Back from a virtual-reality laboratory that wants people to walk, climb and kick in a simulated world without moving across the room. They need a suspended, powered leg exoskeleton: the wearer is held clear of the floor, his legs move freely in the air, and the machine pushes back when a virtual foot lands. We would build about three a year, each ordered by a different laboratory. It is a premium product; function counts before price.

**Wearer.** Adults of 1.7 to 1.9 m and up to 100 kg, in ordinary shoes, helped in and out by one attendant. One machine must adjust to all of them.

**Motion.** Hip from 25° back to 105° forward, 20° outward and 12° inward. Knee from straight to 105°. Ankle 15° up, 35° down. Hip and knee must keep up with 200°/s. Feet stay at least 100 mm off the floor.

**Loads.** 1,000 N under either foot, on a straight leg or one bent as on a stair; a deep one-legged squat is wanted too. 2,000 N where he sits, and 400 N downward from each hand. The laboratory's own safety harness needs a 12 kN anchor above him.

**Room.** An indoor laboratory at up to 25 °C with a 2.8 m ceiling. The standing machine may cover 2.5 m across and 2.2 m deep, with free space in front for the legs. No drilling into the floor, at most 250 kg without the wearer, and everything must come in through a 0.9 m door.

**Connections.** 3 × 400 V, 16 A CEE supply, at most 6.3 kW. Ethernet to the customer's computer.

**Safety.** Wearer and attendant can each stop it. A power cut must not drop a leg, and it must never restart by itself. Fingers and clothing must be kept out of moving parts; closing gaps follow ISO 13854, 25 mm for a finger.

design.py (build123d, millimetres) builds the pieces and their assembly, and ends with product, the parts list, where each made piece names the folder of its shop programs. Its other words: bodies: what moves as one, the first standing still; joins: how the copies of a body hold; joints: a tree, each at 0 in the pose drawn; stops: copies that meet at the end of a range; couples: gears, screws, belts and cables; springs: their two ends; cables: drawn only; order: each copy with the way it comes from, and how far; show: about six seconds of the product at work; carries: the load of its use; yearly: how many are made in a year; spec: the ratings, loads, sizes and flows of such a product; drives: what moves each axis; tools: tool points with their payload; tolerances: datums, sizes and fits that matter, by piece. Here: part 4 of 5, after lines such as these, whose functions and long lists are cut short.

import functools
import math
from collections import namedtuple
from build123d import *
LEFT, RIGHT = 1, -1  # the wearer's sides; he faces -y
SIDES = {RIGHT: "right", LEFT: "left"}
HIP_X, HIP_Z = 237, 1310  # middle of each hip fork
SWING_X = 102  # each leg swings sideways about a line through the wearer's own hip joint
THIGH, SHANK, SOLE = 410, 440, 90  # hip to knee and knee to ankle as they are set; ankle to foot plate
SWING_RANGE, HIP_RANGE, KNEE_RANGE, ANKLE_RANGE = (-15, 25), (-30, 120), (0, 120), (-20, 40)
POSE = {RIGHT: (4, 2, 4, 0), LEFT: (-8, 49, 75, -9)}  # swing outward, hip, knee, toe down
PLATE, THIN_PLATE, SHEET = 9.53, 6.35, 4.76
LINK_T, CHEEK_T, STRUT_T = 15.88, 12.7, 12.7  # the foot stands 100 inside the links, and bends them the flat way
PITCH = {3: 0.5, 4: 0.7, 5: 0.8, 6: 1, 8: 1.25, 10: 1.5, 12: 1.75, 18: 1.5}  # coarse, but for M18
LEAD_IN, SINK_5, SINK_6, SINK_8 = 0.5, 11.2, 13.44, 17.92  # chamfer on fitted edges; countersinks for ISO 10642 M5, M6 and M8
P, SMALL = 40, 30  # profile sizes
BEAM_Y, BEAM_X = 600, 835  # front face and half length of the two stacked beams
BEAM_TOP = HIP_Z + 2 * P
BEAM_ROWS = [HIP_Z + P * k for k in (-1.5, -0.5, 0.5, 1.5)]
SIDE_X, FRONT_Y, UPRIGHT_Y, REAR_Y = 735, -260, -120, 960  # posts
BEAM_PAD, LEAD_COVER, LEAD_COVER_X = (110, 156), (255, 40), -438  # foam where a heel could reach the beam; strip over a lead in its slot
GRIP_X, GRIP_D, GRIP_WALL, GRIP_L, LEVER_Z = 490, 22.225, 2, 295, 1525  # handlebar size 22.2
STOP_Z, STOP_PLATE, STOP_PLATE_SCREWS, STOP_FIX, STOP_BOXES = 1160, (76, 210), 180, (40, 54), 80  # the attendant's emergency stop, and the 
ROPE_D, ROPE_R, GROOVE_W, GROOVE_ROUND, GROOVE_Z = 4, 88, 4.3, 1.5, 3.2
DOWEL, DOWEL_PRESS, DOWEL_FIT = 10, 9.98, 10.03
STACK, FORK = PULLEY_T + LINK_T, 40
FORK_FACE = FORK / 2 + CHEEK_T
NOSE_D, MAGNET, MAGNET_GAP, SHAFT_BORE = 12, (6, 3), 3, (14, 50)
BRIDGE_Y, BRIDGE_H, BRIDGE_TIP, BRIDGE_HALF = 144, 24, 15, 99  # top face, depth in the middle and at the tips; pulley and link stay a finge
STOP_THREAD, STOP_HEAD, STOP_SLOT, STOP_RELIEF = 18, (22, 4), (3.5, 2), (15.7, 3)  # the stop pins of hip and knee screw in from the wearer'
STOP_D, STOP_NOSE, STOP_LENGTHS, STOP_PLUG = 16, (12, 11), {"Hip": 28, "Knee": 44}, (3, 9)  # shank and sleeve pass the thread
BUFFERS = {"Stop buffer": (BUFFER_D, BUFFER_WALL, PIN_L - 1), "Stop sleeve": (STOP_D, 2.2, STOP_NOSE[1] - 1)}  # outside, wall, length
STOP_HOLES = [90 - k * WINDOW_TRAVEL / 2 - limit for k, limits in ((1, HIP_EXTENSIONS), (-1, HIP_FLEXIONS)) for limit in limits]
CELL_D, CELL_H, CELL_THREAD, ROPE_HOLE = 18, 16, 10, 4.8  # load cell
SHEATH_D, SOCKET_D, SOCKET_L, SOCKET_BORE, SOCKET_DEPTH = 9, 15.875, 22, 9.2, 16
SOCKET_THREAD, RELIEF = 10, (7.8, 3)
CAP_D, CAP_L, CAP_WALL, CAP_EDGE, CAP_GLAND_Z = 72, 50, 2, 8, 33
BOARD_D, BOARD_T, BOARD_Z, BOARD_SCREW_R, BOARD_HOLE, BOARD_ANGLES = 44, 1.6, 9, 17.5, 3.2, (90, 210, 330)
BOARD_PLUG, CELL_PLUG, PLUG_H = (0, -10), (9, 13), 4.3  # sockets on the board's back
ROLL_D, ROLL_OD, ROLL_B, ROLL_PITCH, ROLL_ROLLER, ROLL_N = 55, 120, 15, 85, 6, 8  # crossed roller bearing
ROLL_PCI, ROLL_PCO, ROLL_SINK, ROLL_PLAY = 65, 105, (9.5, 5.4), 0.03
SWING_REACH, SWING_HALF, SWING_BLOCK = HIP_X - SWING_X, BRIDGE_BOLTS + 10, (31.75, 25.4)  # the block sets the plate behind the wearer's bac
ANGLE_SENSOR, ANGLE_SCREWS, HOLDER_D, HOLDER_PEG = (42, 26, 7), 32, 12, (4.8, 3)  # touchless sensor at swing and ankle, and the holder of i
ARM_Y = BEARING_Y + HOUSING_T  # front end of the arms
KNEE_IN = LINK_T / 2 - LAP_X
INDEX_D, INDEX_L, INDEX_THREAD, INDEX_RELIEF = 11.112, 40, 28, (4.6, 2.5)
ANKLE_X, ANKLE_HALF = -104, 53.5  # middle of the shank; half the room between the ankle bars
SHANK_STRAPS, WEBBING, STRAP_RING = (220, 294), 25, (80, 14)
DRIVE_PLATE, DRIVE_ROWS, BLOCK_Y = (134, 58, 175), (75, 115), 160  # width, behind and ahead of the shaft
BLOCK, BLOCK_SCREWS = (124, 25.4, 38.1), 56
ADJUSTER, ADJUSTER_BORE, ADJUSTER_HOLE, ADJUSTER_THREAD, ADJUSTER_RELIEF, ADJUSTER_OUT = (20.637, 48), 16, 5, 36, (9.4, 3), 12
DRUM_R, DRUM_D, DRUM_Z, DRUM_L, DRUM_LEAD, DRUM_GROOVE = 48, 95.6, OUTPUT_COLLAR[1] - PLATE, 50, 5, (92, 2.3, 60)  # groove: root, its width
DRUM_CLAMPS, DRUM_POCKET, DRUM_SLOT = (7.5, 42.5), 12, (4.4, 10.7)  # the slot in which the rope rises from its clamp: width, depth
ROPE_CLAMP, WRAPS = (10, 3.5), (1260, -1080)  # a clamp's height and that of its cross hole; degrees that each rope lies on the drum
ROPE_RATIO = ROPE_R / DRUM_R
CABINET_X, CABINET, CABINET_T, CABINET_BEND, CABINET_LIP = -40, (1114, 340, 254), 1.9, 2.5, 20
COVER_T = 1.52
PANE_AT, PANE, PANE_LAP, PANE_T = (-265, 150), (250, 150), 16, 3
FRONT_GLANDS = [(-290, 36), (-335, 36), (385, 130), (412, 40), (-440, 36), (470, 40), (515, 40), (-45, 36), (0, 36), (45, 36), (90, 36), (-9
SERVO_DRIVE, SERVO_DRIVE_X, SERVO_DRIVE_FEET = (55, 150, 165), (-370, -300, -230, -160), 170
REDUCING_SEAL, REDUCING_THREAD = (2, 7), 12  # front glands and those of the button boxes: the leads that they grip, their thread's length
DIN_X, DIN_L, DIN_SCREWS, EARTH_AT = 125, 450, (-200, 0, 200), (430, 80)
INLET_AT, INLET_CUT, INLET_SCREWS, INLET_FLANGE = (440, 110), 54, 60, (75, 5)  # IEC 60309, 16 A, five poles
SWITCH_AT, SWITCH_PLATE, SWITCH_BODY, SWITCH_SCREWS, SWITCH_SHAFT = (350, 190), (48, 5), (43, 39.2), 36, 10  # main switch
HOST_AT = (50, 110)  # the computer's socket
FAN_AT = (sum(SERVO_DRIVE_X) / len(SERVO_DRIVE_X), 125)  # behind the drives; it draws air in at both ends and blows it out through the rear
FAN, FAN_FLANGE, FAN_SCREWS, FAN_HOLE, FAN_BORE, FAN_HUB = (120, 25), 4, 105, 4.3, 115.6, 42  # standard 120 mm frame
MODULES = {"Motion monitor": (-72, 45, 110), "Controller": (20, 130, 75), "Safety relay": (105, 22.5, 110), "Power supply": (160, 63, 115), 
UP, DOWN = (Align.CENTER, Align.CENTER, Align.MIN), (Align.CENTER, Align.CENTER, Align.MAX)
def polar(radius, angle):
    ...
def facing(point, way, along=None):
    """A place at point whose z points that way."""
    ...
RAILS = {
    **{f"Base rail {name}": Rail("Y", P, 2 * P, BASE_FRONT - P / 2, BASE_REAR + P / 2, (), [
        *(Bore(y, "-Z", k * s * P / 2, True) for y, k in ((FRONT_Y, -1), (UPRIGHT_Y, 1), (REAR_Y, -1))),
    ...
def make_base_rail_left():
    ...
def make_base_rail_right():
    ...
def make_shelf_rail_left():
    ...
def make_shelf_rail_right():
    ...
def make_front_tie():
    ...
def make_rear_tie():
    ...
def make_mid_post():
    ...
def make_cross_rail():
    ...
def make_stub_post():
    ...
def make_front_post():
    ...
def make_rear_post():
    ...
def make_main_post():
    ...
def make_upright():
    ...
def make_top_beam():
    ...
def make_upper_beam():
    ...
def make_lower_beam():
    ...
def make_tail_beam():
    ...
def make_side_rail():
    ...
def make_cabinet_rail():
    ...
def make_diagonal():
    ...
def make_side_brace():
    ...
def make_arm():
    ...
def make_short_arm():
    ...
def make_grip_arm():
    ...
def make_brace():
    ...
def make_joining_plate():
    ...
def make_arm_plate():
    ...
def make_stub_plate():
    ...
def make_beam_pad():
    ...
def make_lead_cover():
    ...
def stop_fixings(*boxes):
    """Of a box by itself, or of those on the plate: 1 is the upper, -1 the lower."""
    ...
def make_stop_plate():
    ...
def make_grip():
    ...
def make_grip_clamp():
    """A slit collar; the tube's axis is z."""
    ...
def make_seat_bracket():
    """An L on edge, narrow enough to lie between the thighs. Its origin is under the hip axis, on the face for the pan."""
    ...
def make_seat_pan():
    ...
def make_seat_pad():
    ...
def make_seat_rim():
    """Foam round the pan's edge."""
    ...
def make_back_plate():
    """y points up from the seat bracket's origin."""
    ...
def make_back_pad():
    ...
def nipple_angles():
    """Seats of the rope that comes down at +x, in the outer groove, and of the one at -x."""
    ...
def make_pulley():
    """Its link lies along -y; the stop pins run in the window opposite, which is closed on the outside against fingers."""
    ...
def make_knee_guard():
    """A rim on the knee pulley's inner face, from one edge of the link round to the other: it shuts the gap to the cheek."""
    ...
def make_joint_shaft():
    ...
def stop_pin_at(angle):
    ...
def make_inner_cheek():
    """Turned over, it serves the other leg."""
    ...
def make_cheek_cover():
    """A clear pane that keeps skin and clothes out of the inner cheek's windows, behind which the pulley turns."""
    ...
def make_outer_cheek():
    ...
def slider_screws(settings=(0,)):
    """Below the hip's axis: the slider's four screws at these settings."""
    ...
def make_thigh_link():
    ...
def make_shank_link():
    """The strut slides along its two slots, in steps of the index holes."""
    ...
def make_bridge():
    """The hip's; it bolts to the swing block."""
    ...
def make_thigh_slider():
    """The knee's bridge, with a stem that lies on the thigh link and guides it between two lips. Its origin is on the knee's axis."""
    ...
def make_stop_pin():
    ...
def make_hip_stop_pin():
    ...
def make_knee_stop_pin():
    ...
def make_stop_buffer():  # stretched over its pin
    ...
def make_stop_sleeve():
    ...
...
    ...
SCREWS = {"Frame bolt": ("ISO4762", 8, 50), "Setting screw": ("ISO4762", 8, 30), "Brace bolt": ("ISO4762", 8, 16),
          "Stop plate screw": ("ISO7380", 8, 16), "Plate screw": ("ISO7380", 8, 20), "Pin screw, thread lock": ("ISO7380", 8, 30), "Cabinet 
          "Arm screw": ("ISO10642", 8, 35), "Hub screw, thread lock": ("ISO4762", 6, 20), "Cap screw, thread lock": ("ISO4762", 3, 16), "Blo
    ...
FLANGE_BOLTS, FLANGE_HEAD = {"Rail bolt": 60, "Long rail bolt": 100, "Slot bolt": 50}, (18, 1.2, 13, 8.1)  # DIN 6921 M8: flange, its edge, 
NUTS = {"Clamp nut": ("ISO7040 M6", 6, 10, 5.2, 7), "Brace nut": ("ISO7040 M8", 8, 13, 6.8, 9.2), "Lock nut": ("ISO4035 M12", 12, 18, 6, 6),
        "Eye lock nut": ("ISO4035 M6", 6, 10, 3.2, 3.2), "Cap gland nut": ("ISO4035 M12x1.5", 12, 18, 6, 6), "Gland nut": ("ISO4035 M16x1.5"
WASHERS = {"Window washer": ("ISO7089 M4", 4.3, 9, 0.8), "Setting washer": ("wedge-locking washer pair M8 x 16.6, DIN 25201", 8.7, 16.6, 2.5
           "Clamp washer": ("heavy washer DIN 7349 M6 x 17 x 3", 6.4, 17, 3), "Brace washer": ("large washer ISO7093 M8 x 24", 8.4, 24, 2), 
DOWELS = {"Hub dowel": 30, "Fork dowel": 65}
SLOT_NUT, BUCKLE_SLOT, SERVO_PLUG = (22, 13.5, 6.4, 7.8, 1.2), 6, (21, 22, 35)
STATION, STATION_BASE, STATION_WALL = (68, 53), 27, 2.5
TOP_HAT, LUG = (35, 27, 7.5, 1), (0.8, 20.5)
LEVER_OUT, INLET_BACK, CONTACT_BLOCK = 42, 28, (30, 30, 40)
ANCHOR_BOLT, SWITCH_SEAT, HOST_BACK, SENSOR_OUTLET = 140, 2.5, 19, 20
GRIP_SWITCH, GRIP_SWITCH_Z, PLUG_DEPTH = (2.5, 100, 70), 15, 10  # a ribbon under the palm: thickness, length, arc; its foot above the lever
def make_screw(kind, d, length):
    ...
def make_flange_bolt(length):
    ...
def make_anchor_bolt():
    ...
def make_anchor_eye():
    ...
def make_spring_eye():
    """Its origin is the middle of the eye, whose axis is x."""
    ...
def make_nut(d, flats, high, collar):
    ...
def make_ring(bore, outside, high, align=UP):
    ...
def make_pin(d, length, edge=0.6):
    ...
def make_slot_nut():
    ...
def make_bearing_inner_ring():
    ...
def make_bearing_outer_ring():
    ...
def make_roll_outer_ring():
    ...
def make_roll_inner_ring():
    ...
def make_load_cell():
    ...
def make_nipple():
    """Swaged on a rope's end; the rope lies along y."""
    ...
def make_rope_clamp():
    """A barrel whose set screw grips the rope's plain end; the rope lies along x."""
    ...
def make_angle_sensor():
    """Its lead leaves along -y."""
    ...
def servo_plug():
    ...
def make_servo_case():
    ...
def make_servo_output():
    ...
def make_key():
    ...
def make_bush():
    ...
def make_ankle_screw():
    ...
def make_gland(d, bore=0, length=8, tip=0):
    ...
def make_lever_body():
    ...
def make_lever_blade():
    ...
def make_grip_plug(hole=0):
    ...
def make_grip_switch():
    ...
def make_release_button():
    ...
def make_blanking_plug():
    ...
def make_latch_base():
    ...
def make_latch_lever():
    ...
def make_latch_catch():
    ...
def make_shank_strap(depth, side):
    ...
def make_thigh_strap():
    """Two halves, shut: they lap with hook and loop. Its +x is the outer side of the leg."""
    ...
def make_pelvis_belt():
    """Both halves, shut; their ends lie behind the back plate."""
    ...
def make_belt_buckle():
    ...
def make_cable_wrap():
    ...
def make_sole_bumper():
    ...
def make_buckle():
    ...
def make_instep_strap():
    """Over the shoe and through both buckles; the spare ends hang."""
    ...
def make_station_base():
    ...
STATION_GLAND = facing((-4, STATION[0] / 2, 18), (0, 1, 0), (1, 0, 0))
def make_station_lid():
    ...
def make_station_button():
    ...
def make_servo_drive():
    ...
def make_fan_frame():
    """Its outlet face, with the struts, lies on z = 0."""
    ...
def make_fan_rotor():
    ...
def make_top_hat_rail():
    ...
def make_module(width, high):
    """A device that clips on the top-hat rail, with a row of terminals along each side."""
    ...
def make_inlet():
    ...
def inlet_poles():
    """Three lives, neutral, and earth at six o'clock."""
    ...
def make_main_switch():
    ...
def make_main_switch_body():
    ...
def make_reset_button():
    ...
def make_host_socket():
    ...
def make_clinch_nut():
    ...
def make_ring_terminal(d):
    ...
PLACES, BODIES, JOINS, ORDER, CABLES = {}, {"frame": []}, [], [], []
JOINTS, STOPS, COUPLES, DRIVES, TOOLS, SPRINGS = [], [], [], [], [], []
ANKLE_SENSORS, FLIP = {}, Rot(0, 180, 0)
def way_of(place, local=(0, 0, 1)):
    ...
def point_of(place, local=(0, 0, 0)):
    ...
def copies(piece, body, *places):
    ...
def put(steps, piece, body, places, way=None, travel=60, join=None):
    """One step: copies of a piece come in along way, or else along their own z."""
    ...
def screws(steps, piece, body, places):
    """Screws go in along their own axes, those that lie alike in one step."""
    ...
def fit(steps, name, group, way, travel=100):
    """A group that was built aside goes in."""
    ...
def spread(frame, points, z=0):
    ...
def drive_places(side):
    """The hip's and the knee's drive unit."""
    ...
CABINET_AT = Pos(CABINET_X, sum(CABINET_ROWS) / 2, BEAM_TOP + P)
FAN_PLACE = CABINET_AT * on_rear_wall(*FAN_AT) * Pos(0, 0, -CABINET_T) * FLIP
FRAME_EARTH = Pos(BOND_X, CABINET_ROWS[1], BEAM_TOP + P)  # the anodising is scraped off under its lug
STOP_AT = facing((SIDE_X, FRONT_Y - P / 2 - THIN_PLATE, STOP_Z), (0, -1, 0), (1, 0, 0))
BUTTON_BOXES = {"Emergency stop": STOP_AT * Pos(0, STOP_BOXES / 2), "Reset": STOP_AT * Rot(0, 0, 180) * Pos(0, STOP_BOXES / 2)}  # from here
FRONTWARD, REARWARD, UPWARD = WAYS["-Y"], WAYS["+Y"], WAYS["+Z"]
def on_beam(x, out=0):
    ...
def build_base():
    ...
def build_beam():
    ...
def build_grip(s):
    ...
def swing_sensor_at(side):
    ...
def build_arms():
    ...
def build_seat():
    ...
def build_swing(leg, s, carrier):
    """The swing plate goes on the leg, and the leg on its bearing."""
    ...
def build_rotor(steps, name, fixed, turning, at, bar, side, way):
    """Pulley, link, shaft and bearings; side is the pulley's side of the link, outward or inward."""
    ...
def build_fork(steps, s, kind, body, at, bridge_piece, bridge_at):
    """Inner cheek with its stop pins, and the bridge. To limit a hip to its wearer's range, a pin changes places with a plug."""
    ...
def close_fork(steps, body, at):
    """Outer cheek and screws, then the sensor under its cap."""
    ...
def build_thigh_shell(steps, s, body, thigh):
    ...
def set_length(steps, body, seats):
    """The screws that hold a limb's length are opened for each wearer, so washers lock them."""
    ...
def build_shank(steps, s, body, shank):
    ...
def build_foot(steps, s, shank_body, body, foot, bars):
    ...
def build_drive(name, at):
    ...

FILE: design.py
def build_cabinet():
    holes = {use: [CABINET_AT * place for place in places] for use, places in cabinet_holes().items()}
    floor = CABINET_AT * Pos(0, 0, CABINET_T)
    box = []
    cabinet = put(box, "Cabinet", "frame", CABINET_AT)
    seats = [place * Pos(0, 0, -CABINET_T) * FLIP for places in holes.values() for place in places]
    for way in sorted({tuple(way_of(seat)) for seat in seats}):
        put(box, "Clinch nut", "frame", [seat for seat in seats if tuple(way_of(seat)) == way], travel=10, join=(cabinet, "press"))
    fit(ORDER, "cabinet with nuts", box, UPWARD)
    screws(ORDER, "Cabinet bolt", "frame", spread(floor, cabinet_bolts()))
    for k, gland in enumerate(CABINET_AT * place for place in cabinet_glands()):
        put(ORDER, "Reducing gland" if k < len(FRONT_GLANDS) else "Gland", "frame", gland, travel=20)
        put(ORDER, "Gland nut", "frame", gland * Pos(0, 0, -CABINET_T) * FLIP, travel=20)
    screws(ORDER, "Fan screw", "frame", spread(CABINET_AT * on_rear_wall(*FAN_AT), fan_screws()))
    put(ORDER, "Fan frame", "frame", FAN_PLACE)
    ORDER[-1]["put"] += copies("Fan rotor", "fan", FAN_PLACE)
    JOINTS.append({"name": "fan", "type": "hinge", "on": "frame", "moves": "fan", "at": point_of(FAN_PLACE), "axis": way_of(FAN_PLACE)})
    for s in SIDES:  # the nuts come into the fan's open corners from the side
        nuts = copies("Fan nut", "frame", *spread(FAN_PLACE, [(x, y) for x, y in fan_screws() if s * x > 0], FAN_FLANGE))
        ORDER.append({"put": nuts, "path": [way_of(FAN_PLACE, (0, 0, 10)), way_of(FAN_PLACE, (s * 60, 0, 0)), way_of(FAN_PLACE, (0, 0, 60))]})
    put(ORDER, "Servo drive", "frame", spread(floor, [(x, 0) for x in SERVO_DRIVE_X]), travel=280)
    screws(ORDER, "Panel screw", "frame", [place * Pos(0, 0, 3) for place in holes["drives"]])
    hat = put(ORDER, "Top-hat rail", "frame", floor * Pos(DIN_X, 0), travel=280)
    screws(ORDER, "Short screw, thread lock", "frame", [place * Pos(0, 0, TOP_HAT[3]) for place in holes["rail"]])
    for name, (x, width, high) in MODULES.items():
        put(ORDER, name, "frame", floor * Pos(x, 0), (1, 0, 0), CABINET[0] / 2 + width - x, (hat, "clamp"))
    for lug, screw, place in (*(("Earth terminal", "Short screw, thread lock", place) for place in holes["earth"]), ("Frame earth terminal", "Cabinet bolt", FRAME_EARTH)):
        put(ORDER, lug, "frame", place, travel=280)
        screws(ORDER, screw, "frame", [place * Pos(0, 0, LUG[0])])
    put(ORDER, "Mains inlet", "frame", CABINET_AT * facing((INLET_AT[0], CABINET[1] / 2, INLET_AT[1]), REARWARD, (-1, 0, 0)))
    screws(ORDER, "Inlet screw", "frame", [place * Pos(0, 0, INLET_FLANGE[1]) for place in holes["inlet"]])
    switch = CABINET_AT * on_rear_wall(*SWITCH_AT)
    put(ORDER, "Main switch body", "frame", switch, FRONTWARD, 20)
    put(ORDER, "Main switch", "frame", switch)
    screws(ORDER, "Inlet screw", "frame", spread(switch, switch_screws(), SWITCH_SEAT))
    put(ORDER, "Host socket", "frame", CABINET_AT * on_rear_wall(*HOST_AT))
    put(ORDER, "Gland nut", "frame", CABINET_AT * on_rear_wall(*HOST_AT) * Pos(0, 0, -CABINET_T) * FLIP, travel=40)
    put(ORDER, "Cabinet window", "frame", CABINET_AT * facing((PANE_AT[0], -CABINET[1] / 2, PANE_AT[1]), FRONTWARD, (1, 0, 0)))
    put(ORDER, "Window washer", "frame", [place * Pos(0, 0, PANE_T) for place in holes["pane"]], travel=20)
    screws(ORDER, "Panel screw", "frame", [place * Pos(0, 0, PANE_T + WASHERS["Window washer"][3]) for place in holes["pane"]])
    put(ORDER, "Cabinet cover", "frame", CABINET_AT, travel=280)
    screws(ORDER, "Panel screw", "frame", [place * Pos(0, 0, COVER_T) for place in holes["cover"]])
    put(ORDER, "Stop plate", "frame", STOP_AT * Pos(0, 0, -THIN_PLATE))
    screws(ORDER, "Stop plate screw", "frame", spread(STOP_AT, [(0, k * STOP_PLATE_SCREWS / 2) for k in (-1, 1)]))
    for name, at in BUTTON_BOXES.items():
        put(ORDER, f"{name} base", "frame", at)
        screws(ORDER, "Panel screw", "frame", spread(at, stop_fixings(), STATION_WALL))
        put(ORDER, "Reducing gland", "frame", at * STATION_GLAND, travel=20)
        put(ORDER, "Gland nut", "frame", at * STATION_GLAND * Pos(0, 0, -STATION_WALL) * FLIP, travel=20)
        put(ORDER, f"{name} lid", "frame", at)
        ORDER[-1]["put"] += copies(f"{name} button", "frame", at)


Station = namedtuple("Station", "fixed turning fork pulley wrap drive drum")
# The drum gives 144 N m, and 200 at the drive's limit; the ropes make that 1.83 times more. With a friction of 0.1,
# the hip's sheaths (80 degrees of bend) pass 0.87 of it, and the knee's (220 degrees) 0.68. The peak is 30 % of the ropes' strength.
TORQUES = {"hip": {"rated": 230, "peak": 315}, "knee": {"rated": 175, "peak": 245}}


def build_leg(s):
    side, (out, flex, bend, tilt) = SIDES[s], POSE[s]
    carrier, thigh_body, shank_body, foot_body = (f"{side} {link}" for link in ("hip carrier", "thigh", "shank", "foot"))
    swing = Pos(s * SWING_X, 0, HIP_Z) * Rot(0, -s * out, 0)
    roll = swing * Pos(s * SWING_REACH, 0, 0)
    thigh = roll * Rot(-flex, 0, 0)
    knee = thigh * Pos(-s * KNEE_IN, 0, -THIGH)
    shank = knee * Rot(bend, 0, 0)
    foot = shank * Pos(s * ANKLE_X, 0, -SHANK) * Rot(tilt, 0, 0)
    hip_fork, knee_fork = roll * facing((0, 0, 0), (s, 0, 0), (0, 0, -s)), knee * facing((0, 0, 0), (s, 0, 0), (0, s, 0))
    hip_turn, knee_turn = s * (90 - flex), s * bend

    leg, hip, inward = [], [], way_of(roll, (-s, 0, 0))
    knee_pulley, knee_pulley_at = build_rotor(leg, f"{side} knee", thigh_body, shank_body, knee_fork * Rot(0, 0, knee_turn), "Shank link", 1, inward)
    knee_stops = build_fork(leg, s, "Knee", thigh_body, knee_fork, "Thigh slider", knee_fork)
    close_fork(leg, thigh_body, knee_fork)
    bars = build_shank(leg, s, shank_body, shank)
    build_thigh_shell(leg, s, thigh_body, thigh)
    foot_plate, ankle_stop = build_foot(leg, s, shank_body, foot_body, foot, bars)
    hip_pulley, hip_pulley_at = build_rotor(hip, f"{side} hip", carrier, thigh_body, hip_fork * Rot(0, 0, hip_turn), "Thigh link", -1, inward)
    hip_stops = build_fork(hip, s, "Hip", carrier, hip_fork, "Bridge", hip_fork * FLIP)
    close_fork(hip, carrier, hip_fork)
    fit(leg, f"{side} hip with link", hip, way_of(hip_fork))
    set_length(leg, thigh_body, [thigh * facing((s * STACK / 2, y, z), (s, 0, 0)) for y, z in slider_screws()])
    swing_stop = build_swing(leg, s, carrier)

    other = SIDES[-s]
    aside = {f"{other} hip swing": SWING_RANGE[1] - POSE[-s][0]}  # a leg swings fully in only when the other is out of its way
    # With the hip far back and the knee bent, the foot would reach hip arm and rear beam: the motion monitor stops the drives short of that.
    for name, on, moves, at, axis, span, now, stops, words in (
            ("hip swing", "frame", carrier, swing, (0, -s, 0), SWING_RANGE, out, [swing_stop] * 2, {"after": aside}),
            ("hip", carrier, thigh_body, roll, (-1, 0, 0), HIP_RANGE, flex, [[sleeve, hip_pulley] for sleeve in hip_stops], {}),
            ("knee", thigh_body, shank_body, knee, (1, 0, 0), KNEE_RANGE, bend, [[sleeve, knee_pulley] for sleeve in knee_stops], {}),
            ("ankle", shank_body, foot_body, foot, (1, 0, 0), ANKLE_RANGE, tilt, [[ankle_stop, foot_plate]] * 2, {"holds_by": "hand", "posed": True})):
        JOINTS.append({"name": f"{side} {name}", "type": "hinge", "on": on, "moves": moves, "at": point_of(at), "axis": way_of(at, axis), "range": [a - now for a in span], **words})
        STOPS.extend({"joint": f"{side} {name}", "at": a - now, "between": pair} for a, pair in zip(span, stops))
    TOOLS.append({"on": foot_plate, "at": point_of(foot, (0, -60, -SOLE)), "payload_kg": 5})  # the share of the wearer's leg that the drives lift

    stations = []
    for name, at, station in zip(("hip", "knee"), drive_places(s), (
            (carrier, thigh_body, hip_fork, hip_pulley_at, hip_turn), (thigh_body, shank_body, knee_fork, knee_pulley_at, knee_turn))):
        case, output = build_drive(f"{side} {name}", at)
        COUPLES.append({"follows": f"{side} {name} drum", "drive": f"{side} {name}", "ratio": s * ROPE_RATIO, "cable": True})
        DRIVES.append({"joint": f"{side} {name}", "by": [case, output], **TORQUES[name], "speed": 240, "brake": True})
        stations.append(Station(*station, at, f"{side} {name} drum"))
    return stations


build_base()
build_beam()
LEVERS = {s: build_grip(s) for s in SIDES}
HOUSING = build_arms()
STATIONS = {s: build_leg(s) for s in SIDES}
build_seat()
build_cabinet()

# ==== Cables ======================================================================================================
SHEATH, ROPE, PALE, DARK = "black plastic", "zinc steel", "light grey plastic", "black rubber"  # steel coil sheaths with a PTFE liner; galvanised, compacted 7 x 19 rope, breaking at 14 kN
LEAD_D, CELL_LEAD_D, SWITCH_LEAD_D, MOTOR_CABLE_D, MAINS_LEAD_D, CORE_D = 6, 2.5, 4, 9, 7.2, 3
GAP_Y, ROOM = -190, Pos()  # the knee sheaths pass between front post and upright
HIP_SHEATH = [(325, BEAM_Y + P / 2, 102), (264, REAR_Y - P, 62)]  # out, y, and above or below the hip axis: past the main beams and the tail beam, bowed for the swing
ARCHES = {RIGHT: ([(400, -135, 1235), (700, GAP_Y, 1275), (1020, -190, 1100)], [(400, 10, 1195), (700, GAP_Y, 1215), (955, -190, 1010)]),  # out, y, z: front rope, rear rope
          LEFT: ([(400, -195, 1295), (735, GAP_Y, 1335), (1020, -190, 1110)], [(400, -110, 1215), (735, GAP_Y, 1280), (975, -190, 1070)])}
HIP_LOOP = [(330, -112, 1262), (358, -50, 1130), (362, 130, 1140), (350, 400, 1400)]
KNEE_LOOPS = {RIGHT: [(400, -20, 670), (540, 120, 500), (680, 380, 750), (640, 500, 1390)], LEFT: [(345, -400, 925), (425, -360, 975), (470, -20, 1110), (430, 440, 1380)]}
LEVER_LOOP = [(535, -148, 1385), (545, -140, 1130), (555, -20, 1020), (545, 200, 1200), (500, 480, 1430)]
RELEASE_LOOP = [(528, -148, 1250), (537, -140, 1130), (547, -20, 1020), (537, 200, 1200), (440, 480, 1425), (200, 690, 1460)]
ANKLE_LOOPS = {RIGHT: [(300, 20, 180), (450, 170, 160), (600, 380, 600), (655, 500, 1200)], LEFT: [(130, -70, 490), (300, 60, 400), (440, 200, 470), (400, 380, 640), (560, 500, 1100), (520, 540, 1420)]}
GLAND_OF = {RIGHT: (0, 4, 1, 8, 7), LEFT: (2, 3, 5, 9, 10)}  # front glands of the leads from hip, knee, lever, swing and ankle
STOP_GLAND, RELEASE_GLAND, RESET_GLAND = 6, 11, 12
BOARD_BACK = FORK_FACE + BOARD_Z + BOARD_T


def via(body, frame, point, way=None):
    return [body, point_of(frame, point), way and way_of(frame, Vector(way).normalized())]


def hanging(side, points):
    return [via("frame", ROOM, (side * x, y, z)) for x, y, z in points]


def backward(route):
    return [[body, point, way and [-v + 0 for v in way]] for body, point, way in reversed(route)]


def cable(d, finish, *route):
    """Where no way is given, the cable runs as from the point before to the point after."""
    between = lambda k: way_of(ROOM, (Vector(route[k + 1][1]) - Vector(route[k - 1][1])).normalized())
    CABLES.append({"d": d, "finish": finish, "through": [[body, point, way or between(k)] for k, (body, point, way) in enumerate(route)]})


def wound(bodies, frame, radius, start, sweep, z, lead=0):
    """A rope from its nipple round a wheel, to where it leaves."""
    steps, sense = math.ceil(abs(sweep) / 60), math.copysign(1, sweep)
    turns = [sweep * k / steps for k in range(steps + 1)]
    return [via(bodies[bool(a)], frame, (*polar(radius, start + a), z + lead * a / 360), (*polar(sense, start + a + 90), 0)) for a in turns]


def bowden(station, k, end, arch):
    """Rope k of a joint in its sheath, to that end of the drum's winding."""
    shift = (station.fork.inverse() * station.pulley).position.Z
    z, nipple = shift + k * GROOVE_Z, nipple_angles()[k < 0] + station.wrap
    x, level = adjuster_ways()[end < 0]
    seat = SOCKET_L - SOCKET_DEPTH
    near = [via(station.fixed, station.fork, (k * ROPE_R, BRIDGE_Y + CELL_H + y, z), REARWARD) for y in (seat + 0.5, SOCKET_L + 8)]
    far = [via("frame", station.drive, (x, BLOCK_Y + BLOCK[1] / 2 + ADJUSTER_OUT + y, level), FRONTWARD) for y in (ADJUSTER[1] + 8, ADJUSTER[1] - SOCKET_DEPTH + 0.5)]
    cable(SHEATH_D, SHEATH, *near, *arch, *far)
    on_pulley = wound((station.turning, station.fixed), station.fork, ROPE_R, nipple, (0 if k > 0 else -180) - nipple, z)
    on_drum = wound((station.drum, "frame"), station.drive, DRUM_R, 180, WRAPS[end < 0], DRUM_Z + DRUM_CLAMPS[end < 0], DRUM_LEAD)
    pocket = station.drive * Pos(0, 0, DRUM_Z) * drum_pockets()[end < 0]
    on_drum[:1] = [via(station.drum, pocket, (run, 0, ROPE_CLAMP[1] - DRUM_POCKET), (1, 0, 0)) for run in (0, DRUM_R / 2)]
    cable(ROPE_D, ROPE, *on_pulley, *near, *arch, *far, via("frame", station.drive, (x, BLOCK_Y - 20, level), FRONTWARD), *backward(on_drum))
    face, at = FORK_FACE + 5, lambda point, way: via(station.fixed, station.fork, point, way)
    cable(CELL_LEAD_D, PALE, at((k * ROPE_R, BRIDGE_Y + CELL_H / 2, z + CELL_D / 2), UPWARD), at((k * 62, 112, face + 3), (-k, -1, 0)), at((k * 3, 52, face), (-k * 0.3, -1, 0)),
          at((k * 3, CAP_D / 2, face), FRONTWARD), at((k * CELL_PLUG[0], CELL_PLUG[1] + 2.5, BOARD_BACK + PLUG_H / 2 + 0.5), FRONTWARD))


def in_cabinet(point, way=None):
    return via("frame", CABINET_AT, point, way)


def through_gland(k):
    gland = CABINET_AT * cabinet_glands()[k]
    return [via("frame", gland, (0, 0, z), (0, 0, -1)) for z in (32, -10)]


def terminal(module, row, shift=0):
    """A terminal in a module's front or rear row; the wire leaves it upward."""
    x, width, high = MODULES[module]
    return in_cabinet((x + shift, row * 36, CABINET_T + high - 18), UPWARD)


def drive_plug(k, row, shift=0):
    return in_cabinet((SERVO_DRIVE_X[k] - 6 + shift, row * 45, CABINET_T + SERVO_DRIVE[2] + 10), UPWARD)


def jumper(d, finish, start, end, rise):
    """A wire that arches from one terminal to another."""
    a, b = Vector(start[1]), Vector(end[1])
    top = Vector((a.X + b.X) / 2, (a.Y + b.Y) / 2, max(a.Z, b.Z) + rise)
    cable(d, finish, start, via("frame", ROOM, top, (b.X - a.X, b.Y - a.Y, 0)), *backward([end]))


def to_terminal(gland, end, lane):
    """From a front gland along the cabinet's front wall, and down onto a terminal."""
    (x, z), goal = FRONT_GLANDS[gland], Vector(end[1]) - CABINET_AT.position
    way, level = math.copysign(1, goal.X - x), 150 + 10 * lane
    if abs(goal.X - x) < 100:
        return [*through_gland(gland), in_cabinet(((x + 2 * goal.X) / 3, -75, level)), *backward([end])]
    return [*through_gland(gland), in_cabinet((x + way * 45, -122, (z + level) / 2), (way, 0, (level - z) / 100)),
            in_cabinet((goal.X - way * 45, -75, level), (way, 0.8, 0)), *backward([end])]


def wire_leg(s):
    hip, knee = STATIONS[s]
    for k in (1, -1):
        bowden(hip, k, k, hanging(s, [(x, y, HIP_Z - s * k * z) for x, y, z in HIP_SHEATH]))
        bowden(knee, k, -k, hanging(s, ARCHES[s][k == s]))
    for n, (station, loop) in enumerate(((hip, HIP_LOOP), (knee, KNEE_LOOPS[s]))):
        at, level = lambda point, way: via(station.fixed, station.fork, point, way), FORK_FACE + CAP_GLAND_Z
        cable(LEAD_D, PALE, at((*BOARD_PLUG, BOARD_BACK + PLUG_H), UPWARD), at((0, 6 - CAP_D / 2, level), FRONTWARD), at((0, -CAP_D / 2 - 28, level), FRONTWARD),
              *hanging(s, loop), *to_terminal(GLAND_OF[s][n], terminal("Controller", -1, s * (32 + 12 * n)), n))
    cable(SWITCH_LEAD_D, DARK, via("frame", LEVERS[s], (LEVER_OUT, 0, -52), (0, 0, -1)), *hanging(s, LEVER_LOOP), *to_terminal(GLAND_OF[s][2], terminal("Safety relay", -1, 7 * s), 2))
    on_lever, ribbon = lambda point, way: via("frame", LEVERS[s], point, way), GRIP_D / 2 + GRIP_SWITCH[0] / 2
    cable(CELL_LEAD_D, DARK, on_lever((0, s * ribbon, GRIP_SWITCH_Z), (0, s, -1)), on_lever((10, s * 26, -12), (1, s * 0.3, -1)), on_lever((LEVER_OUT, s * 10, -20), (0, -s, 0)))
    slot = [via("frame", on_beam(LEAD_COVER_X + k * (LEAD_COVER[0] / 2 + beyond)), (0, P / 2, out), (1, 0, 0)) for k, beyond, out in ((-1, 40, 12), (-1, 0, -3), (1, 0, -3))]
    slot += hanging(RIGHT, [(272, BEAM_Y - 22, HIP_Z + 30), (200, BEAM_Y - 25, BEAM_TOP + 30)])  # the right ankle's lead lies in the beam's slot, under the cover
    for n, (body, sensor), loop in ((3, ("frame", swing_sensor_at(s)), hanging(s, [(SWING_X, ARM_Y + 70, BEAM_TOP), (SWING_X - 30, BEAM_Y, BEAM_TOP + 12)])),
                                    (4, ANKLE_SENSORS[s], hanging(s, ANKLE_LOOPS[s]) + slot * (s == RIGHT))):
        cable(SWITCH_LEAD_D, PALE, via(body, sensor, (0, -SENSOR_OUTLET, ANGLE_SENSOR[2] / 2), FRONTWARD), *loop, *to_terminal(GLAND_OF[s][n], terminal("Controller", -1, s * (12 * n - 28)), -5))
    floor = MOTOR_CABLE_D / 2 + 1
    runs = ([(520, 1490, 1400)], [(1010, 190, 70), (1000, 400, floor), (880, 1010, floor), (785, 1115, 110), (765, 1090, 900), (640, 1220, 1400)])
    for n, (station, run) in enumerate(zip(STATIONS[s], runs)):
        k = n + 2 if s == LEFT else 1 - n
        route, x = hanging(s, run), CABINET_X + SERVO_DRIVE_X[k]
        for stop in route[1:3]:
            stop[2] = REARWARD
        cable(MOTOR_CABLE_D, "orange plastic", via("frame", station.drive * servo_plug(), (0, 0, SERVO_PLUG[1]), UPWARD), *route,
              via("frame", ROOM, ((s * run[-1][0] + 3 * x) / 4, 1370 - 60 * n, 1610)), *through_gland(len(FRONT_GLANDS) + k), *backward([drive_plug(k, 1)]))


def wire_cabinet():
    *poles, earth = (in_cabinet((INLET_AT[0] - x, CABINET[1] / 2 - INLET_BACK, INLET_AT[1] + z), FRONTWARD) for x, z in inlet_poles())
    for k, (pole, colour) in enumerate(zip(poles, ("brown plastic", "black plastic", "grey plastic", "blue plastic"))):  # three lives and neutral
        line, load = (via("frame", CABINET_AT * on_rear_wall(*SWITCH_AT), (i * SWITCH_BODY[0] / 2, (k % 2 - 0.5) * SWITCH_BODY[0] / 2, -25 - 10 * (k // 2)), (i, 0, 0)) for i in (-1, 1))
        cable(CORE_D, colour, pole, *backward([line]))
        cable(CORE_D, colour, load, *backward([terminal("Circuit breaker", 1, 18 * k - 27)]))
        jumper(CORE_D, colour, terminal("Circuit breaker", -1, 18 * k - 27), terminal("Mains filter", -1, 15 - 10 * k), 16 + 10 * k)
        if k in (0, 3):
            jumper(CORE_D, colour, terminal("Mains filter", 1, 6 * k - 17), terminal("Power supply", 1, 9 - 6 * k), 18 + 5 * k)
    lug, filter_x = in_cabinet((EARTH_AT[0] - LUG[1], EARTH_AT[1], CABINET_T + 2.5), (1, 0, 0)), MODULES["Mains filter"][0] - 8
    cable(CORE_D, "green-yellow plastic", earth, in_cabinet((EARTH_AT[0] - 45, EARTH_AT[1], 35), (0, 0, -1)), lug)
    cable(CORE_D, "green-yellow plastic", terminal("Mains filter", 1, -8), in_cabinet((filter_x, 58, 88), REARWARD), in_cabinet((filter_x, EARTH_AT[1], 55), (0, 0, -1)),
          in_cabinet((filter_x + 50, EARTH_AT[1], CABINET_T + 2.5), (1, 0, 0)), lug)
    jumper(CORE_D, "green-yellow plastic", terminal("Mains filter", 1, -8), terminal("Power supply", 1), 42)
    ends = [via("frame", place, (-LUG[1], 0, 2.5), (-1, 0, 0)) for place in (CABINET_AT * cabinet_holes()["earth"][1], FRAME_EARTH)]
    cable(CORE_D, "green-yellow plastic", ends[0], in_cabinet((CABINET[0] / 2 + 10, CABINET[1] / 2 + 8, 20), (1, -0.2, -0.2)),
          in_cabinet((CABINET[0] / 2 + 45, CABINET[1] / 2 - 22, 10), (0.2, -1, -0.1)), *backward(ends[1:]))
    jumper(SWITCH_LEAD_D, "red plastic", terminal("Power supply", -1, 12), terminal("Controller", -1, 55), 48)
    jumper(LEAD_D, "red plastic", terminal("Power supply", -1, -12), terminal("Safety relay", 1, 8), 40)
    cable(SWITCH_LEAD_D, "red plastic", via("frame", FAN_PLACE, (FAN[0] / 2, 0, FAN_FLANGE - 1), (1, 0, 0)), via("frame", FAN_PLACE, (FAN[0], 0, FAN[1]), (1, 0, 0.2)),
          in_cabinet((HOST_AT[0] + 40, 75, 150), (1, -0.5, 0)), *backward([terminal("Power supply", 1, -22)]))
    for k, (finish, source) in enumerate((("red plastic", terminal("Power supply", 1, -16)), (DARK, terminal("Safety relay", 1, 2)), ("purple plastic", terminal("Controller", 1, -30)))):  # 24 V, stop loop, bus
        jumper(SWITCH_LEAD_D, finish, source, terminal("Motion monitor", 1, 14 * k - 14), 55 - 12 * k)
    cable(LEAD_D, "green plastic", via("frame", CABINET_AT * on_rear_wall(*HOST_AT), (0, 0, -HOST_BACK), (0, 0, -1)), *backward([terminal("Controller", 1, 30)]))
    feeds = ((MAINS_LEAD_D, DARK, terminal("Mains filter", 1, 16), -1, 0), (LEAD_D, "grey rubber", terminal("Safety relay", 1, -6), 0, 8), (SWITCH_LEAD_D, "purple plastic", terminal("Controller", 1, -50), 0, -8))
    for d, finish, source, row, aside in feeds:  # three lives and earth; 24 V with torque off; bus: each from drive to drive
        for k in reversed(range(len(SERVO_DRIVE_X))):
            goal, after = drive_plug(k, row, 5), drive_plug(k, row, -5)
            for plug in (goal, after):
                plug[1][1] += aside
            jumper(d, finish, source, goal, 30)
            source = after
    rail_top = BEAM_TOP + SWITCH_LEAD_D / 2 + 0.5
    stop, reset = ([via("frame", box * STATION_GLAND, (0, 0, z), UPWARD) for z in ((CONTACT_BLOCK[1] - STATION[0]) / 2, out)] for box, out in zip(BUTTON_BOXES.values(), (135, 35)))
    cable(SWITCH_LEAD_D, DARK, *stop, *(via("frame", ROOM, (SIDE_X - 13, y, rail_top), REARWARD) for y in (FRONT_Y - P / 2, BEAM_Y - 3 * P)), via("frame", ROOM, (600, BEAM_Y + P, 1460)),
          *to_terminal(STOP_GLAND, terminal("Safety relay", -1), 3))
    beside, low = SIDE_X - P / 2 - SWITCH_LEAD_D, reset[-1][1][2]
    cable(SWITCH_LEAD_D, DARK, *reset, via("frame", ROOM, (beside, FRONT_Y - P / 2 - 5, low - 25), (-0.3, 1, 0)), *(via("frame", ROOM, (beside, FRONT_Y, z), UPWARD) for z in (low, BEAM_TOP - P)),
          *(via("frame", ROOM, (SIDE_X - 18, y, rail_top), REARWARD) for y in (FRONT_Y + 2 * P, BEAM_Y - 4 * P)), via("frame", ROOM, (420, BEAM_Y + P, 1460)),
          *to_terminal(RESET_GLAND, terminal("Safety relay", 1, -2), 4))
    cable(SWITCH_LEAD_D, DARK, *(via("frame", LEVERS[RIGHT], (0, 0, BEAM_ROWS[3] - SMALL / 2 - LEVER_Z + z), (0, 0, -1)) for z in (GRIP_L - PLUG_DEPTH, -20)),
          *hanging(RIGHT, RELEASE_LOOP), *to_terminal(RELEASE_GLAND, terminal("Motion monitor", -1), -2))


for leg_side in SIDES:
    wire_leg(leg_side)
wire_cabinet()


def placed(name, piece):
    return [place * piece for place in PLACES[name]]


if __name__ == "__main__":
    assembly = Compound(children=[
        *placed("Base rail right", make_base_rail_right()),  # Base rail right
        *placed("Base rail left", make_base_rail_left()),  # Base rail left
        *placed("Shelf rail right", make_shelf_rail_right()),  # Shelf rail right

        *placed("Shelf rail left", make_shelf_rail_left()),  # Shelf rail left
        *placed("Front tie", make_front_tie()),  # Front tie
        *placed("Rear tie", make_rear_tie()),  # Rear tie
        *placed("Mid post", make_mid_post()),  # Mid post
        *placed("Cross rail", make_cross_rail()),  # Cross rail
        *placed("Stub post", make_stub_post()),  # Stub post
        *placed("Front post", make_front_post()),  # Front post
        *placed("Rear post", make_rear_post()),  # Rear post
        *placed("Main post", make_main_post()),  # Main post
        *placed("Upright", make_upright()),  # Upright
        *placed("Top beam", make_top_beam()),  # Top beam
        *placed("Upper beam", make_upper_beam()),  # Upper beam
        *placed("Lower beam", make_lower_beam()),  # Lower beam
        *placed("Tail beam", make_tail_beam()),  # Tail beam
        *placed("Side rail", make_side_rail()),  # Side rail
        *placed("Cabinet rail", make_cabinet_rail()),  # Cabinet rail
        *placed("Diagonal", make_diagonal()),  # Diagonal
        *placed("Side brace", make_side_brace()),  # Side brace
        *placed("Arm", make_arm()),  # Arm
        *placed("Short arm", make_short_arm()),  # Short arm
        *placed("Grip arm", make_grip_arm()),  # Grip arm
        *placed("Brace", make_brace()),  # Brace
        *placed("Joining plate", make_joining_plate()),  # Joining plate
        *placed("Arm plate", make_arm_plate()),  # Arm plate
        *placed("Stop plate", make_stop_plate()),  # Stop plate
        *placed("Stub plate", make_stub_plate()),  # Stub plate
        *placed("Grip clamp", make_grip_clamp()),  # Grip clamp
        *placed("Inner cheek", make_inner_cheek()),  # Inner cheek
        *placed("Outer cheek", make_outer_cheek()),  # Outer cheek
        *placed("Thigh slider", make_thigh_slider()),  # Thigh slider
        *placed("Thigh link", make_thigh_link()),  # Thigh link
        *placed("Shank link", make_shank_link()),  # Shank link
        *placed("Bridge", make_bridge()),  # Bridge
        *placed("Swing plate", make_swing_plate()),  # Swing plate
        *placed("Swing block", make_swing_block()),  # Swing block
        *placed("Bearing plate", make_bearing_plate()),  # Bearing plate
        *placed("Thigh bracket", make_thigh_bracket()),  # Thigh bracket
        *placed("Drive plate", make_drive_plate()),  # Drive plate
        *placed("Sheath block", make_sheath_block()),  # Sheath block
        *placed("Strut", make_strut()),  # Strut
        *placed("Ankle bar", make_ankle_bar()),  # Ankle bar
        *placed("Ankle band", make_ankle_band()),  # Ankle band
        *placed("Foot plate", make_foot_plate()),  # Foot plate
        *placed("Cabinet", make_cabinet()),  # Cabinet
        *placed("Cabinet cover", make_cabinet_cover()),  # Cabinet cover
        *placed("Thigh shell right", make_thigh_shell_right()),  # Thigh shell right
        *placed("Thigh shell left", make_thigh_shell_left()),  # Thigh shell left
        *placed("Calf shell right", make_calf_shell_right()),  # Calf shell right
        *placed("Calf shell left", make_calf_shell_left()),  # Calf shell left
        *placed("Shin shell right", make_shin_shell_right()),  # Shin shell right
        *placed("Shin shell left", make_shin_shell_left()),  # Shin shell left
        *placed("Sensor mount", make_sensor_mount()),  # Sensor mount
        *placed("Sensor cap", make_sensor_cap()),  # Sensor cap
        *placed("Knee guard", make_knee_guard()),  # Knee guard
        *placed("Drum guard", make_drum_guard()),  # Drum guard
        *placed("Swing magnet holder", make_swing_magnet_holder()),  # Swing magnet holder
        *placed("Ankle magnet holder", make_ankle_magnet_holder()),  # Ankle magnet holder
        *placed("Ankle sensor seat", make_ankle_sensor_seat()),  # Ankle sensor seat
        *placed("Seat pad", make_seat_pad()),  # Seat pad
        *placed("Back pad", make_back_pad()),  # Back pad
        *placed("Liner", make_liner()),  # Liner
        *placed("Cheek cover", make_cheek_cover()),  # Cheek cover
        *placed("Seat rim", make_seat_rim()),  # Seat rim
        *placed("Beam pad", make_beam_pad()),  # Beam pad
        *placed("Ankle pad", make_ankle_pad()),  # Ankle pad
        *placed("Joint shaft", make_joint_shaft()),  # Joint shaft
        *placed("Stop pin", make_stop_pin()),  # Stop pin
        *placed("Hip stop pin", make_hip_stop_pin()),  # Hip stop pin
        *placed("Knee stop pin", make_knee_stop_pin()),  # Knee stop pin
        *placed("Index screw", make_index_screw()),  # Index screw
        *placed("Sheath socket", make_sheath_socket()),  # Sheath socket
        *placed("Sheath adjuster", make_sheath_adjuster()),  # Sheath adjuster
        *placed("Sheath cup", make_sheath_cup()),  # Sheath cup
        *placed("Slack spring", make_slack_spring()),  # Slack spring
        *placed("Balance spring right", make_balance_spring_right()),  # Balance spring right
        *placed("Balance spring left", make_balance_spring_left()),  # Balance spring left
        *placed("Drum", make_drum()),  # Drum
        *placed("Pulley", make_pulley()),  # Pulley
        *placed("Grip", make_grip()),  # Grip
        *placed("Seat bracket", make_seat_bracket()),  # Seat bracket
        *placed("Seat pan", make_seat_pan()),  # Seat pan
        *placed("Back plate", make_back_plate()),  # Back plate
        *placed("Stop buffer", make_stop_buffer()),  # Stop buffer
        *placed("Stop sleeve", make_stop_sleeve()),  # Stop sleeve
        *placed("Tread", make_tread()),  # Tread
        *placed("Lead cover", make_lead_cover()),  # Lead cover
        *placed("Cabinet window", make_cabinet_window()),  # Cabinet window
        *placed("Sensor board", make_sensor_board()),  # Sensor board
        *placed("Frame bolt", make_screw(*SCREWS["Frame bolt"])),  # Frame bolt
        *placed("Setting screw", make_screw(*SCREWS["Setting screw"])),  # Setting screw
        *placed("Brace bolt", make_screw(*SCREWS["Brace bolt"])),  # Brace bolt
        *placed("Stop plate screw", make_screw(*SCREWS["Stop plate screw"])),  # Stop plate screw
        *placed("Plate screw", make_screw(*SCREWS["Plate screw"])),  # Plate screw
        *placed("Pin screw, thread lock", make_screw(*SCREWS["Pin screw, thread lock"])),  # Pin screw, thread lock
        *placed("Cabinet bolt", make_screw(*SCREWS["Cabinet bolt"])),  # Cabinet bolt
        *placed("Arm screw", make_screw(*SCREWS["Arm screw"])),  # Arm screw
        *placed("Hub screw, thread lock", make_screw(*SCREWS["Hub screw, thread lock"])),  # Hub screw, thread lock
        *placed("Cap screw, thread lock", make_screw(*SCREWS["Cap screw, thread lock"])),  # Cap screw, thread lock
        *placed("Block screw, thread lock", make_screw(*SCREWS["Block screw, thread lock"])),  # Block screw, thread lock
        *placed("Fork screw, thread lock", make_screw(*SCREWS["Fork screw, thread lock"])),  # Fork screw, thread lock
        *placed("Through screw, thread lock", make_screw(*SCREWS["Through screw, thread lock"])),  # Through screw, thread lock
        *placed("Ring screw, thread lock", make_screw(*SCREWS["Ring screw, thread lock"])),  # Ring screw, thread lock
        *placed("Sensor screw, thread lock", make_screw(*SCREWS["Sensor screw, thread lock"])),  # Sensor screw, thread lock
        *placed("Strut screw, thread lock", make_screw(*SCREWS["Strut screw, thread lock"])),  # Strut screw, thread lock
        *placed("Drum screw, thread lock", make_screw(*SCREWS["Drum screw, thread lock"])),  # Drum screw, thread lock
        *placed("Strap screw, thread lock", make_screw(*SCREWS["Strap screw, thread lock"])),  # Strap screw, thread lock
        *placed("Ankle stop screw, thread lock", make_screw(*SCREWS["Ankle stop screw, thread lock"])),  # Ankle stop screw, thread lock
        *placed("Panel screw", make_screw(*SCREWS["Panel screw"])),  # Panel screw
        *placed("Short screw, thread lock", make_screw(*SCREWS["Short screw, thread lock"])),  # Short screw, thread lock
        *placed("Mount screw, thread lock", make_screw(*SCREWS["Mount screw, thread lock"])),  # Mount screw, thread lock
        *placed("Inlet screw", make_screw(*SCREWS["Inlet screw"])),  # Inlet screw
        *placed("Seat bolt", make_screw(*SCREWS["Seat bolt"])),  # Seat bolt
        *placed("Sunk screw, thread lock", make_screw(*SCREWS["Sunk screw, thread lock"])),  # Sunk screw, thread lock
        *placed("Bracket screw, thread lock", make_screw(*SCREWS["Bracket screw, thread lock"])),  # Bracket screw, thread lock
        *placed("Gearbox screw, thread lock", make_screw(*SCREWS["Gearbox screw, thread lock"])),  # Gearbox screw, thread lock
        *placed("Ankle sensor screw, thread lock", make_screw(*SCREWS["Ankle sensor screw, thread lock"])),  # Ankle sensor screw, thread lock
        *placed("Tapping screw", make_screw(*SCREWS["Tapping screw"])),  # Tapping screw
        *placed("Rail bolt", make_flange_bolt(FLANGE_BOLTS["Rail bolt"])),  # Rail bolt
        *placed("Long rail bolt", make_flange_bolt(FLANGE_BOLTS["Long rail bolt"])),  # Long rail bolt
        *placed("Slot bolt", make_flange_bolt(FLANGE_BOLTS["Slot bolt"])),  # Slot bolt
        *placed("Anchor bolt", make_anchor_bolt()),  # Anchor bolt
        *placed("Anchor eye", make_anchor_eye()),  # Anchor eye
        *placed("Spring eye", make_spring_eye()),  # Spring eye
        *placed("Clamp nut", make_nut(*NUTS["Clamp nut"][1:])),  # Clamp nut
        *placed("Brace nut", make_nut(*NUTS["Brace nut"][1:])),  # Brace nut
        *placed("Lock nut", make_nut(*NUTS["Lock nut"][1:])),  # Lock nut
        *placed("Eye lock nut", make_nut(*NUTS["Eye lock nut"][1:])),  # Eye lock nut
        *placed("Cap gland nut", make_nut(*NUTS["Cap gland nut"][1:])),  # Cap gland nut
        *placed("Gland nut", make_nut(*NUTS["Gland nut"][1:])),  # Gland nut
        *placed("Window washer", make_ring(*WASHERS["Window washer"][1:])),  # Window washer
        *placed("Setting washer", make_ring(*WASHERS["Setting washer"][1:])),  # Setting washer
        *placed("Strap washer", make_ring(*WASHERS["Strap washer"][1:])),  # Strap washer
        *placed("Drum washer", make_ring(*WASHERS["Drum washer"][1:])),  # Drum washer
        *placed("Clamp washer", make_ring(*WASHERS["Clamp washer"][1:])),  # Clamp washer
        *placed("Brace washer", make_ring(*WASHERS["Brace washer"][1:])),  # Brace washer
        *placed("Anchor washer", make_ring(*WASHERS["Anchor washer"][1:])),  # Anchor washer
        *placed("Hub dowel", make_pin(DOWEL, DOWELS["Hub dowel"])),  # Hub dowel
        *placed("Fork dowel", make_pin(DOWEL, DOWELS["Fork dowel"])),  # Fork dowel
        *placed("Clinch nut", make_clinch_nut()),  # Clinch nut
        *placed("Magnet", make_pin(*MAGNET, 0.2)),  # Magnet
        *placed("Bracket insert", make_ring(6, 7, 10, DOWN)),  # Bracket insert
        *placed("Shell insert", make_ring(5, 6, 8, DOWN)),  # Shell insert
        *placed("Short insert", make_ring(5, 6, 5.8, DOWN)),  # Short insert
        *placed("Gland", make_gland(16)),  # Gland
        *placed("Reducing gland", make_gland(16, REDUCING_SEAL[1], REDUCING_THREAD, LEAD_IN)),  # Reducing gland
        *placed("Cap gland", make_gland(12)),  # Cap gland
        *placed("Slot nut", make_slot_nut()),  # Slot nut
        *placed("Joint bearing inner ring", make_bearing_inner_ring()),  # Joint bearing inner ring
        *placed("Joint bearing outer ring", make_bearing_outer_ring()),  # Joint bearing outer ring
        *placed("Swing bearing outer ring", make_roll_outer_ring()),  # Swing bearing outer ring
        *placed("Swing bearing inner ring", make_roll_inner_ring()),  # Swing bearing inner ring
        *placed("Load cell", make_load_cell()),  # Load cell
        *placed("Rope nipple", make_nipple()),  # Rope nipple
        *placed("Rope clamp", make_rope_clamp()),  # Rope clamp
        *placed("Angle sensor", make_angle_sensor()),  # Angle sensor
        *placed("Servo case", make_servo_case()),  # Servo case
        *placed("Servo output", make_servo_output()),  # Servo output
        *placed("Key", make_key()),  # Key
        *placed("Ankle bush", make_bush()),  # Ankle bush
        *placed("Ankle screw", make_ankle_screw()),  # Ankle screw
        *placed("Lever body", make_lever_body()),  # Lever body
        *placed("Lever blade", make_lever_blade()),  # Lever blade
        *placed("Grip plug", make_grip_plug()),  # Grip plug
        *placed("Grip grommet", make_grip_plug(SWITCH_LEAD_D + 0.5)),  # Grip grommet
        *placed("Grip switch", make_grip_switch()),  # Grip switch
        *placed("Brake release button", make_release_button()),  # Brake release button
        *placed("Blanking plug", make_blanking_plug()),  # Blanking plug
        *placed("Latch base", make_latch_base()),  # Latch base
        *placed("Latch lever", make_latch_lever()),  # Latch lever
        *placed("Latch catch", make_latch_catch()),  # Latch catch
        *placed("Upper shank strap right", make_shank_strap(SHANK_STRAPS[0], RIGHT)),  # Upper shank strap right
        *placed("Upper shank strap left", make_shank_strap(SHANK_STRAPS[0], LEFT)),  # Upper shank strap left
        *placed("Lower shank strap right", make_shank_strap(SHANK_STRAPS[1], RIGHT)),  # Lower shank strap right
        *placed("Lower shank strap left", make_shank_strap(SHANK_STRAPS[1], LEFT)),  # Lower shank strap left
        *placed("Thigh strap", make_thigh_strap()),  # Thigh strap
        *placed("Instep strap", make_instep_strap()),  # Instep strap
        *placed("Buckle", make_buckle()),  # Buckle
        *placed("Pelvis belt", make_pelvis_belt()),  # Pelvis belt
        *placed("Belt buckle", make_belt_buckle()),  # Belt buckle
        *placed("Cable wrap", make_cable_wrap()),  # Cable wrap
        *placed("Sole bumper", make_sole_bumper()),  # Sole bumper
        *placed("Emergency stop base", make_station_base()),  # Emergency stop base
        *placed("Emergency stop lid", make_station_lid()),  # Emergency stop lid
        *placed("Emergency stop button", make_station_button()),  # Emergency stop button
        *placed("Servo drive", make_servo_drive()),  # Servo drive
        *placed("Fan frame", make_fan_frame()),  # Fan frame
        *placed("Fan rotor", make_fan_rotor()),  # Fan rotor
        *placed("Fan screw", make_screw(*SCREWS["Fan screw"])),  # Fan screw
        *placed("Fan nut", make_nut(*NUTS["Fan nut"][1:])),  # Fan nut
        *placed("Top-hat rail", make_top_hat_rail()),  # Top-hat rail
        *placed("Motion monitor", make_module(*MODULES["Motion monitor"][1:])),  # Motion monitor
        *placed("Controller", make_module(*MODULES["Controller"][1:])),  # Controller
        *placed("Safety relay", make_module(*MODULES["Safety relay"][1:])),  # Safety relay
        *placed("Power supply", make_module(*MODULES["Power supply"][1:])),  # Power supply
        *placed("Mains filter", make_module(*MODULES["Mains filter"][1:])),  # Mains filter
        *placed("Circuit breaker", make_module(*MODULES["Circuit breaker"][1:])),  # Circuit breaker
        *placed("Mains inlet", make_inlet()),  # Mains inlet
        *placed("Main switch", make_main_switch()),  # Main switch
        *placed("Main switch body", make_main_switch_body()),  # Main switch body
        *placed("Reset button", make_reset_button()),  # Reset button
        *placed("Reset base", make_station_base()),  # Reset base
        *placed("Reset lid", make_station_lid()),  # Reset lid
        *placed("Host socket", make_host_socket()),  # Host socket
        *placed("Earth terminal", make_ring_terminal(4)),  # Earth terminal
        *placed("Frame earth terminal", make_ring_terminal(8)),  # Frame earth terminal
    ])


def made(name, material, finish, **words):
    return {name: {"folder": name.lower().replace(" ", "_"), "material": material, "finish": finish, **words}}


def bought(name, what, material, finish, grams, **words):
    return {name: {"bought": what, "material": material, "finish": finish, "grams": grams, **words}}


def thread(d, start, end, male=False, pitch=None):
    return {"male": male, "d": d, "pitch": pitch or PITCH[d], "from": list(start), "to": list(end)}


PROFILE, ALLOY, STRONG, BENDING = "aluminium 6063-T6", "aluminium 6061-T6", "aluminium 7075-T6", "aluminium 5052-H32"
SHELL_COLOUR = "#8d9379 paint"
# Motor 4.8 N m, 3000 rpm, geared down 32 times at 94 %; the output's taper roller bearings take 5.5 kN across it.
# The brake of 4.5 N m slips at 3.2 kN of rope on the drum and 4.7 kN at most at the joint, and so spares rope, load cell and gearbox.
SERVO = "geared servomotor 1.5 kW with safe absolute encoder and hand-release brake: 144 N m, 94 rpm and 144 N m of brake at the output of its planetary gearbox, 32:1"
JOINT_BEARING, SWING_BEARING = "flanged ball bearing 6205-2Z, 25 x 52 x 15, static 7.8 kN", "bolted crossed roller bearing 55 x 120 x 15, static 29.5 kN"
BELT_UNIT, MAIN_SWITCH, RESET = "two-part lap belt 50 mm with eyelets and a steel quick-release buckle", "four-pole main switch 400 V 20 A, lockable, panel mount", "push button box, blue flush button, 24 V, 1 NO"
LEVER, LATCH, E_STOP = "bicycle brake lever with return spring and cut-off switch, 2 NC, 22.2 clamp", "draw latch 45 x 14, brass", "emergency stop box, 40 mm head, 2 NC"
AXIAL_FAN = "axial fan 120 x 120 x 25, 24 V, 135 m3/h"
PIECES = [
    *(made(name, PROFILE, "aluminium") for name in (*RAILS, "Brace")),
    *(made(name, ALLOY, "aluminium") for name in ("Joining plate", "Arm plate", "Stop plate", "Grip clamp", "Outer cheek", "Bridge",
                                                  "Swing plate", "Swing block", "Bearing plate", "Thigh bracket", "Drive plate", "Stub plate", "Seat pan", "Back plate")),
    *(made(name, STRONG, "aluminium") for name in ("Thigh link", "Thigh slider", "Shank link", "Strut")),
    made("Inner cheek", ALLOY, "aluminium", threads=[thread(STOP_THREAD, (*stop_pin_at(a), CHEEK_T / 2), (*stop_pin_at(a), -CHEEK_T / 2)) for a in STOP_HOLES]),
    made("Sheath block", ALLOY, "aluminium", threads=[thread(12, (x, BLOCK[1] / 2, z), (x, -BLOCK[1] / 2, z)) for x, z in adjuster_ways()]),
    *(made(name, BENDING, "aluminium") for name in ("Ankle bar", "Ankle band", "Foot plate")),
    *(made(name, BENDING, "white paint") for name in ("Cabinet", "Cabinet cover")),
    *(made(f"{name} shell {side}", "PA12", SHELL_COLOUR) for name in ("Thigh", "Calf", "Shin") for side in SIDES.values()),
    *(made(name, "PA12", "#f2e9e4 plastic") for name in ("Sensor mount", "Sensor cap", "Knee guard", "Drum guard", "Swing magnet holder", "Ankle magnet holder", "Ankle sensor seat")),
    *(made(name, "foam", "black foam") for name in ("Seat pad", "Seat rim", "Back pad", "Liner", "Beam pad")), made("Ankle pad", "foam", "grey foam"),
    *(made(name, "stainless steel 303", "stainless steel") for name in ("Joint shaft", "Stop pin", "Sheath cup")),
    *(made(f"{kind} stop pin", "alloy steel 42CrMo4", "blackened steel", threads=[thread(STOP_THREAD, (0, 0, -STOP_RELIEF[1]), (0, 0, -CHEEK_T), True)]) for kind in STOP_LENGTHS),
    *(made(name, "spring steel", "blackened steel") for name in ("Slack spring", "Balance spring right", "Balance spring left")),
    made("Index screw", "stainless steel 303", "stainless steel", threads=[thread(6, (0, 0, -INDEX_RELIEF[1]), (0, 0, -INDEX_THREAD), True)]),
    *(made(name, "brass C360", "nickel", threads=[thread(d, (0, 0, -relief[1]), (0, 0, -length), True)])
      for name, (head, d, length, relief, hole, cup) in (("Sheath socket", SOCKET_SIZES), ("Sheath adjuster", ADJUSTER_SIZES))),
    made("Drum", STRONG, "dark grey anodised"), made("Pulley", ALLOY, "#ff4a30 paint"), made("Grip", ALLOY, "black anodised"), made("Seat bracket", ALLOY, "black anodised"),
    *(made(name, "TPU", "black rubber") for name in BUFFERS), made("Tread", "rubber", "black rubber"), made("Lead cover", "rubber", "dark grey rubber"),
    made("Cabinet window", "acrylic", "clear"), made("Cheek cover", "acrylic", "clear"), made("Sensor board", "FR4", "green"),
    *({name: {"bought": f"{kind} {'' if kind == 'TAPPING' else 'M'}{d}x{length}", "finish": "blackened steel" if d == 8 or name.startswith("Ring") else "stainless steel"}}
      for name, (kind, d, length) in SCREWS.items()),  # the black ones are of class 10.9, and 12.9 with a cap head
    *(bought(name, f"hex flange bolt M8 x {length}, class 8.8, zinc plated, DIN 6921", "steel, class 8.8", "zinc steel", round(9 + 0.39 * length),
             threads=[thread(8, (0, 0, 22 - length), (0, 0, -length), True)]) for name, length in FLANGE_BOLTS.items()),
    *({name: {"bought": sizes[0]}} for name, sizes in (*NUTS.items(), *WASHERS.items()) if sizes[0].startswith("ISO")),
    *(bought(name, what, "mild steel", "zinc steel", round(0.0062 * (outside ** 2 - bore ** 2) * thick, 1)) for name, (what, bore, outside, thick) in WASHERS.items() if not what.startswith("ISO")),
    *(bought(name, f"hardened dowel pin {DOWEL} m6 x {length}, steel, ISO 8734", "hardened steel", "ground steel", round(0.61 * length, 1)) for name, length in DOWELS.items()),
    {"Clinch nut": {"bought": "CLINCH M4"}, "Magnet": {"bought": "MAGNET 6x3"}, "Bracket insert": {"bought": "INSERT M6x10"}, "Shell insert": {"bought": "INSERT M5x8"}, "Short insert": {"bought": "INSERT M5x5.8"},
     "Anchor bolt": {"bought": f"ISO4017 M12x{ANCHOR_BOLT}"}, "Sole bumper": {"bought": "FOOT 20x6"},
     "Gland": {"bought": "GLAND M16", "finish": "white plastic"}, "Cap gland": {"bought": "GLAND M12", "finish": "white plastic"}},
    bought("Reducing gland", "cable gland M16 x 1.5 with long thread and reducing seal, cable {} to {} mm, nylon".format(*REDUCING_SEAL), "pa6", "white plastic", 7,
           threads=[thread(16, (0, 0, 0), (0, 0, -REDUCING_THREAD), True, 1.5)]),
    bought("Slot nut", "T-slot nut for profile, slot 8, M8, drop-in with ball, steel", "mild steel", "zinc steel", 12.6, threads=[thread(8, (0, 0, SLOT_NUT[4]), (0, 0, -SLOT_NUT[2]))]),
    bought("Joint bearing inner ring", JOINT_BEARING, "bearing steel", "ground steel", 45), bought("Joint bearing outer ring", JOINT_BEARING, "bearing steel", "ground steel", 92),
    bought("Swing bearing outer ring", SWING_BEARING, "bearing steel", "ground steel", 631),
    bought("Swing bearing inner ring", SWING_BEARING, "bearing steel", "ground steel", 369,
           threads=[thread(5, (*polar(ROLL_PCI / 2, 360 * k / ROLL_N), ROLL_B), (*polar(ROLL_PCI / 2, 360 * k / ROLL_N), 0)) for k in range(ROLL_N)]),
    bought("Load cell", "hollow in-line load cell 10 kN, M10, 350 ohm bridge", "stainless steel", "stainless steel", 29,
           threads=[thread(CELL_THREAD, (0, 0, 0), (0, 0, -SOCKET_THREAD), True), thread(CELL_THREAD, (0, 0, CELL_H), (0, 0, CELL_H - SOCKET_THREAD - 2))]),
    bought("Rope nipple", "swaged barrel nipple 11 x 8 on 4 mm wire rope, proof loaded to 8 kN", "steel", "zinc steel", 4),
    bought("Rope clamp", "screw-on barrel nipple 10 x 10 for 4 mm wire rope", "steel", "zinc steel", 5),
    bought("Angle sensor", "touchless Hall angle sensor 12 V, 360 degrees, analogue output, with lead", "pa6", "black plastic", 15),
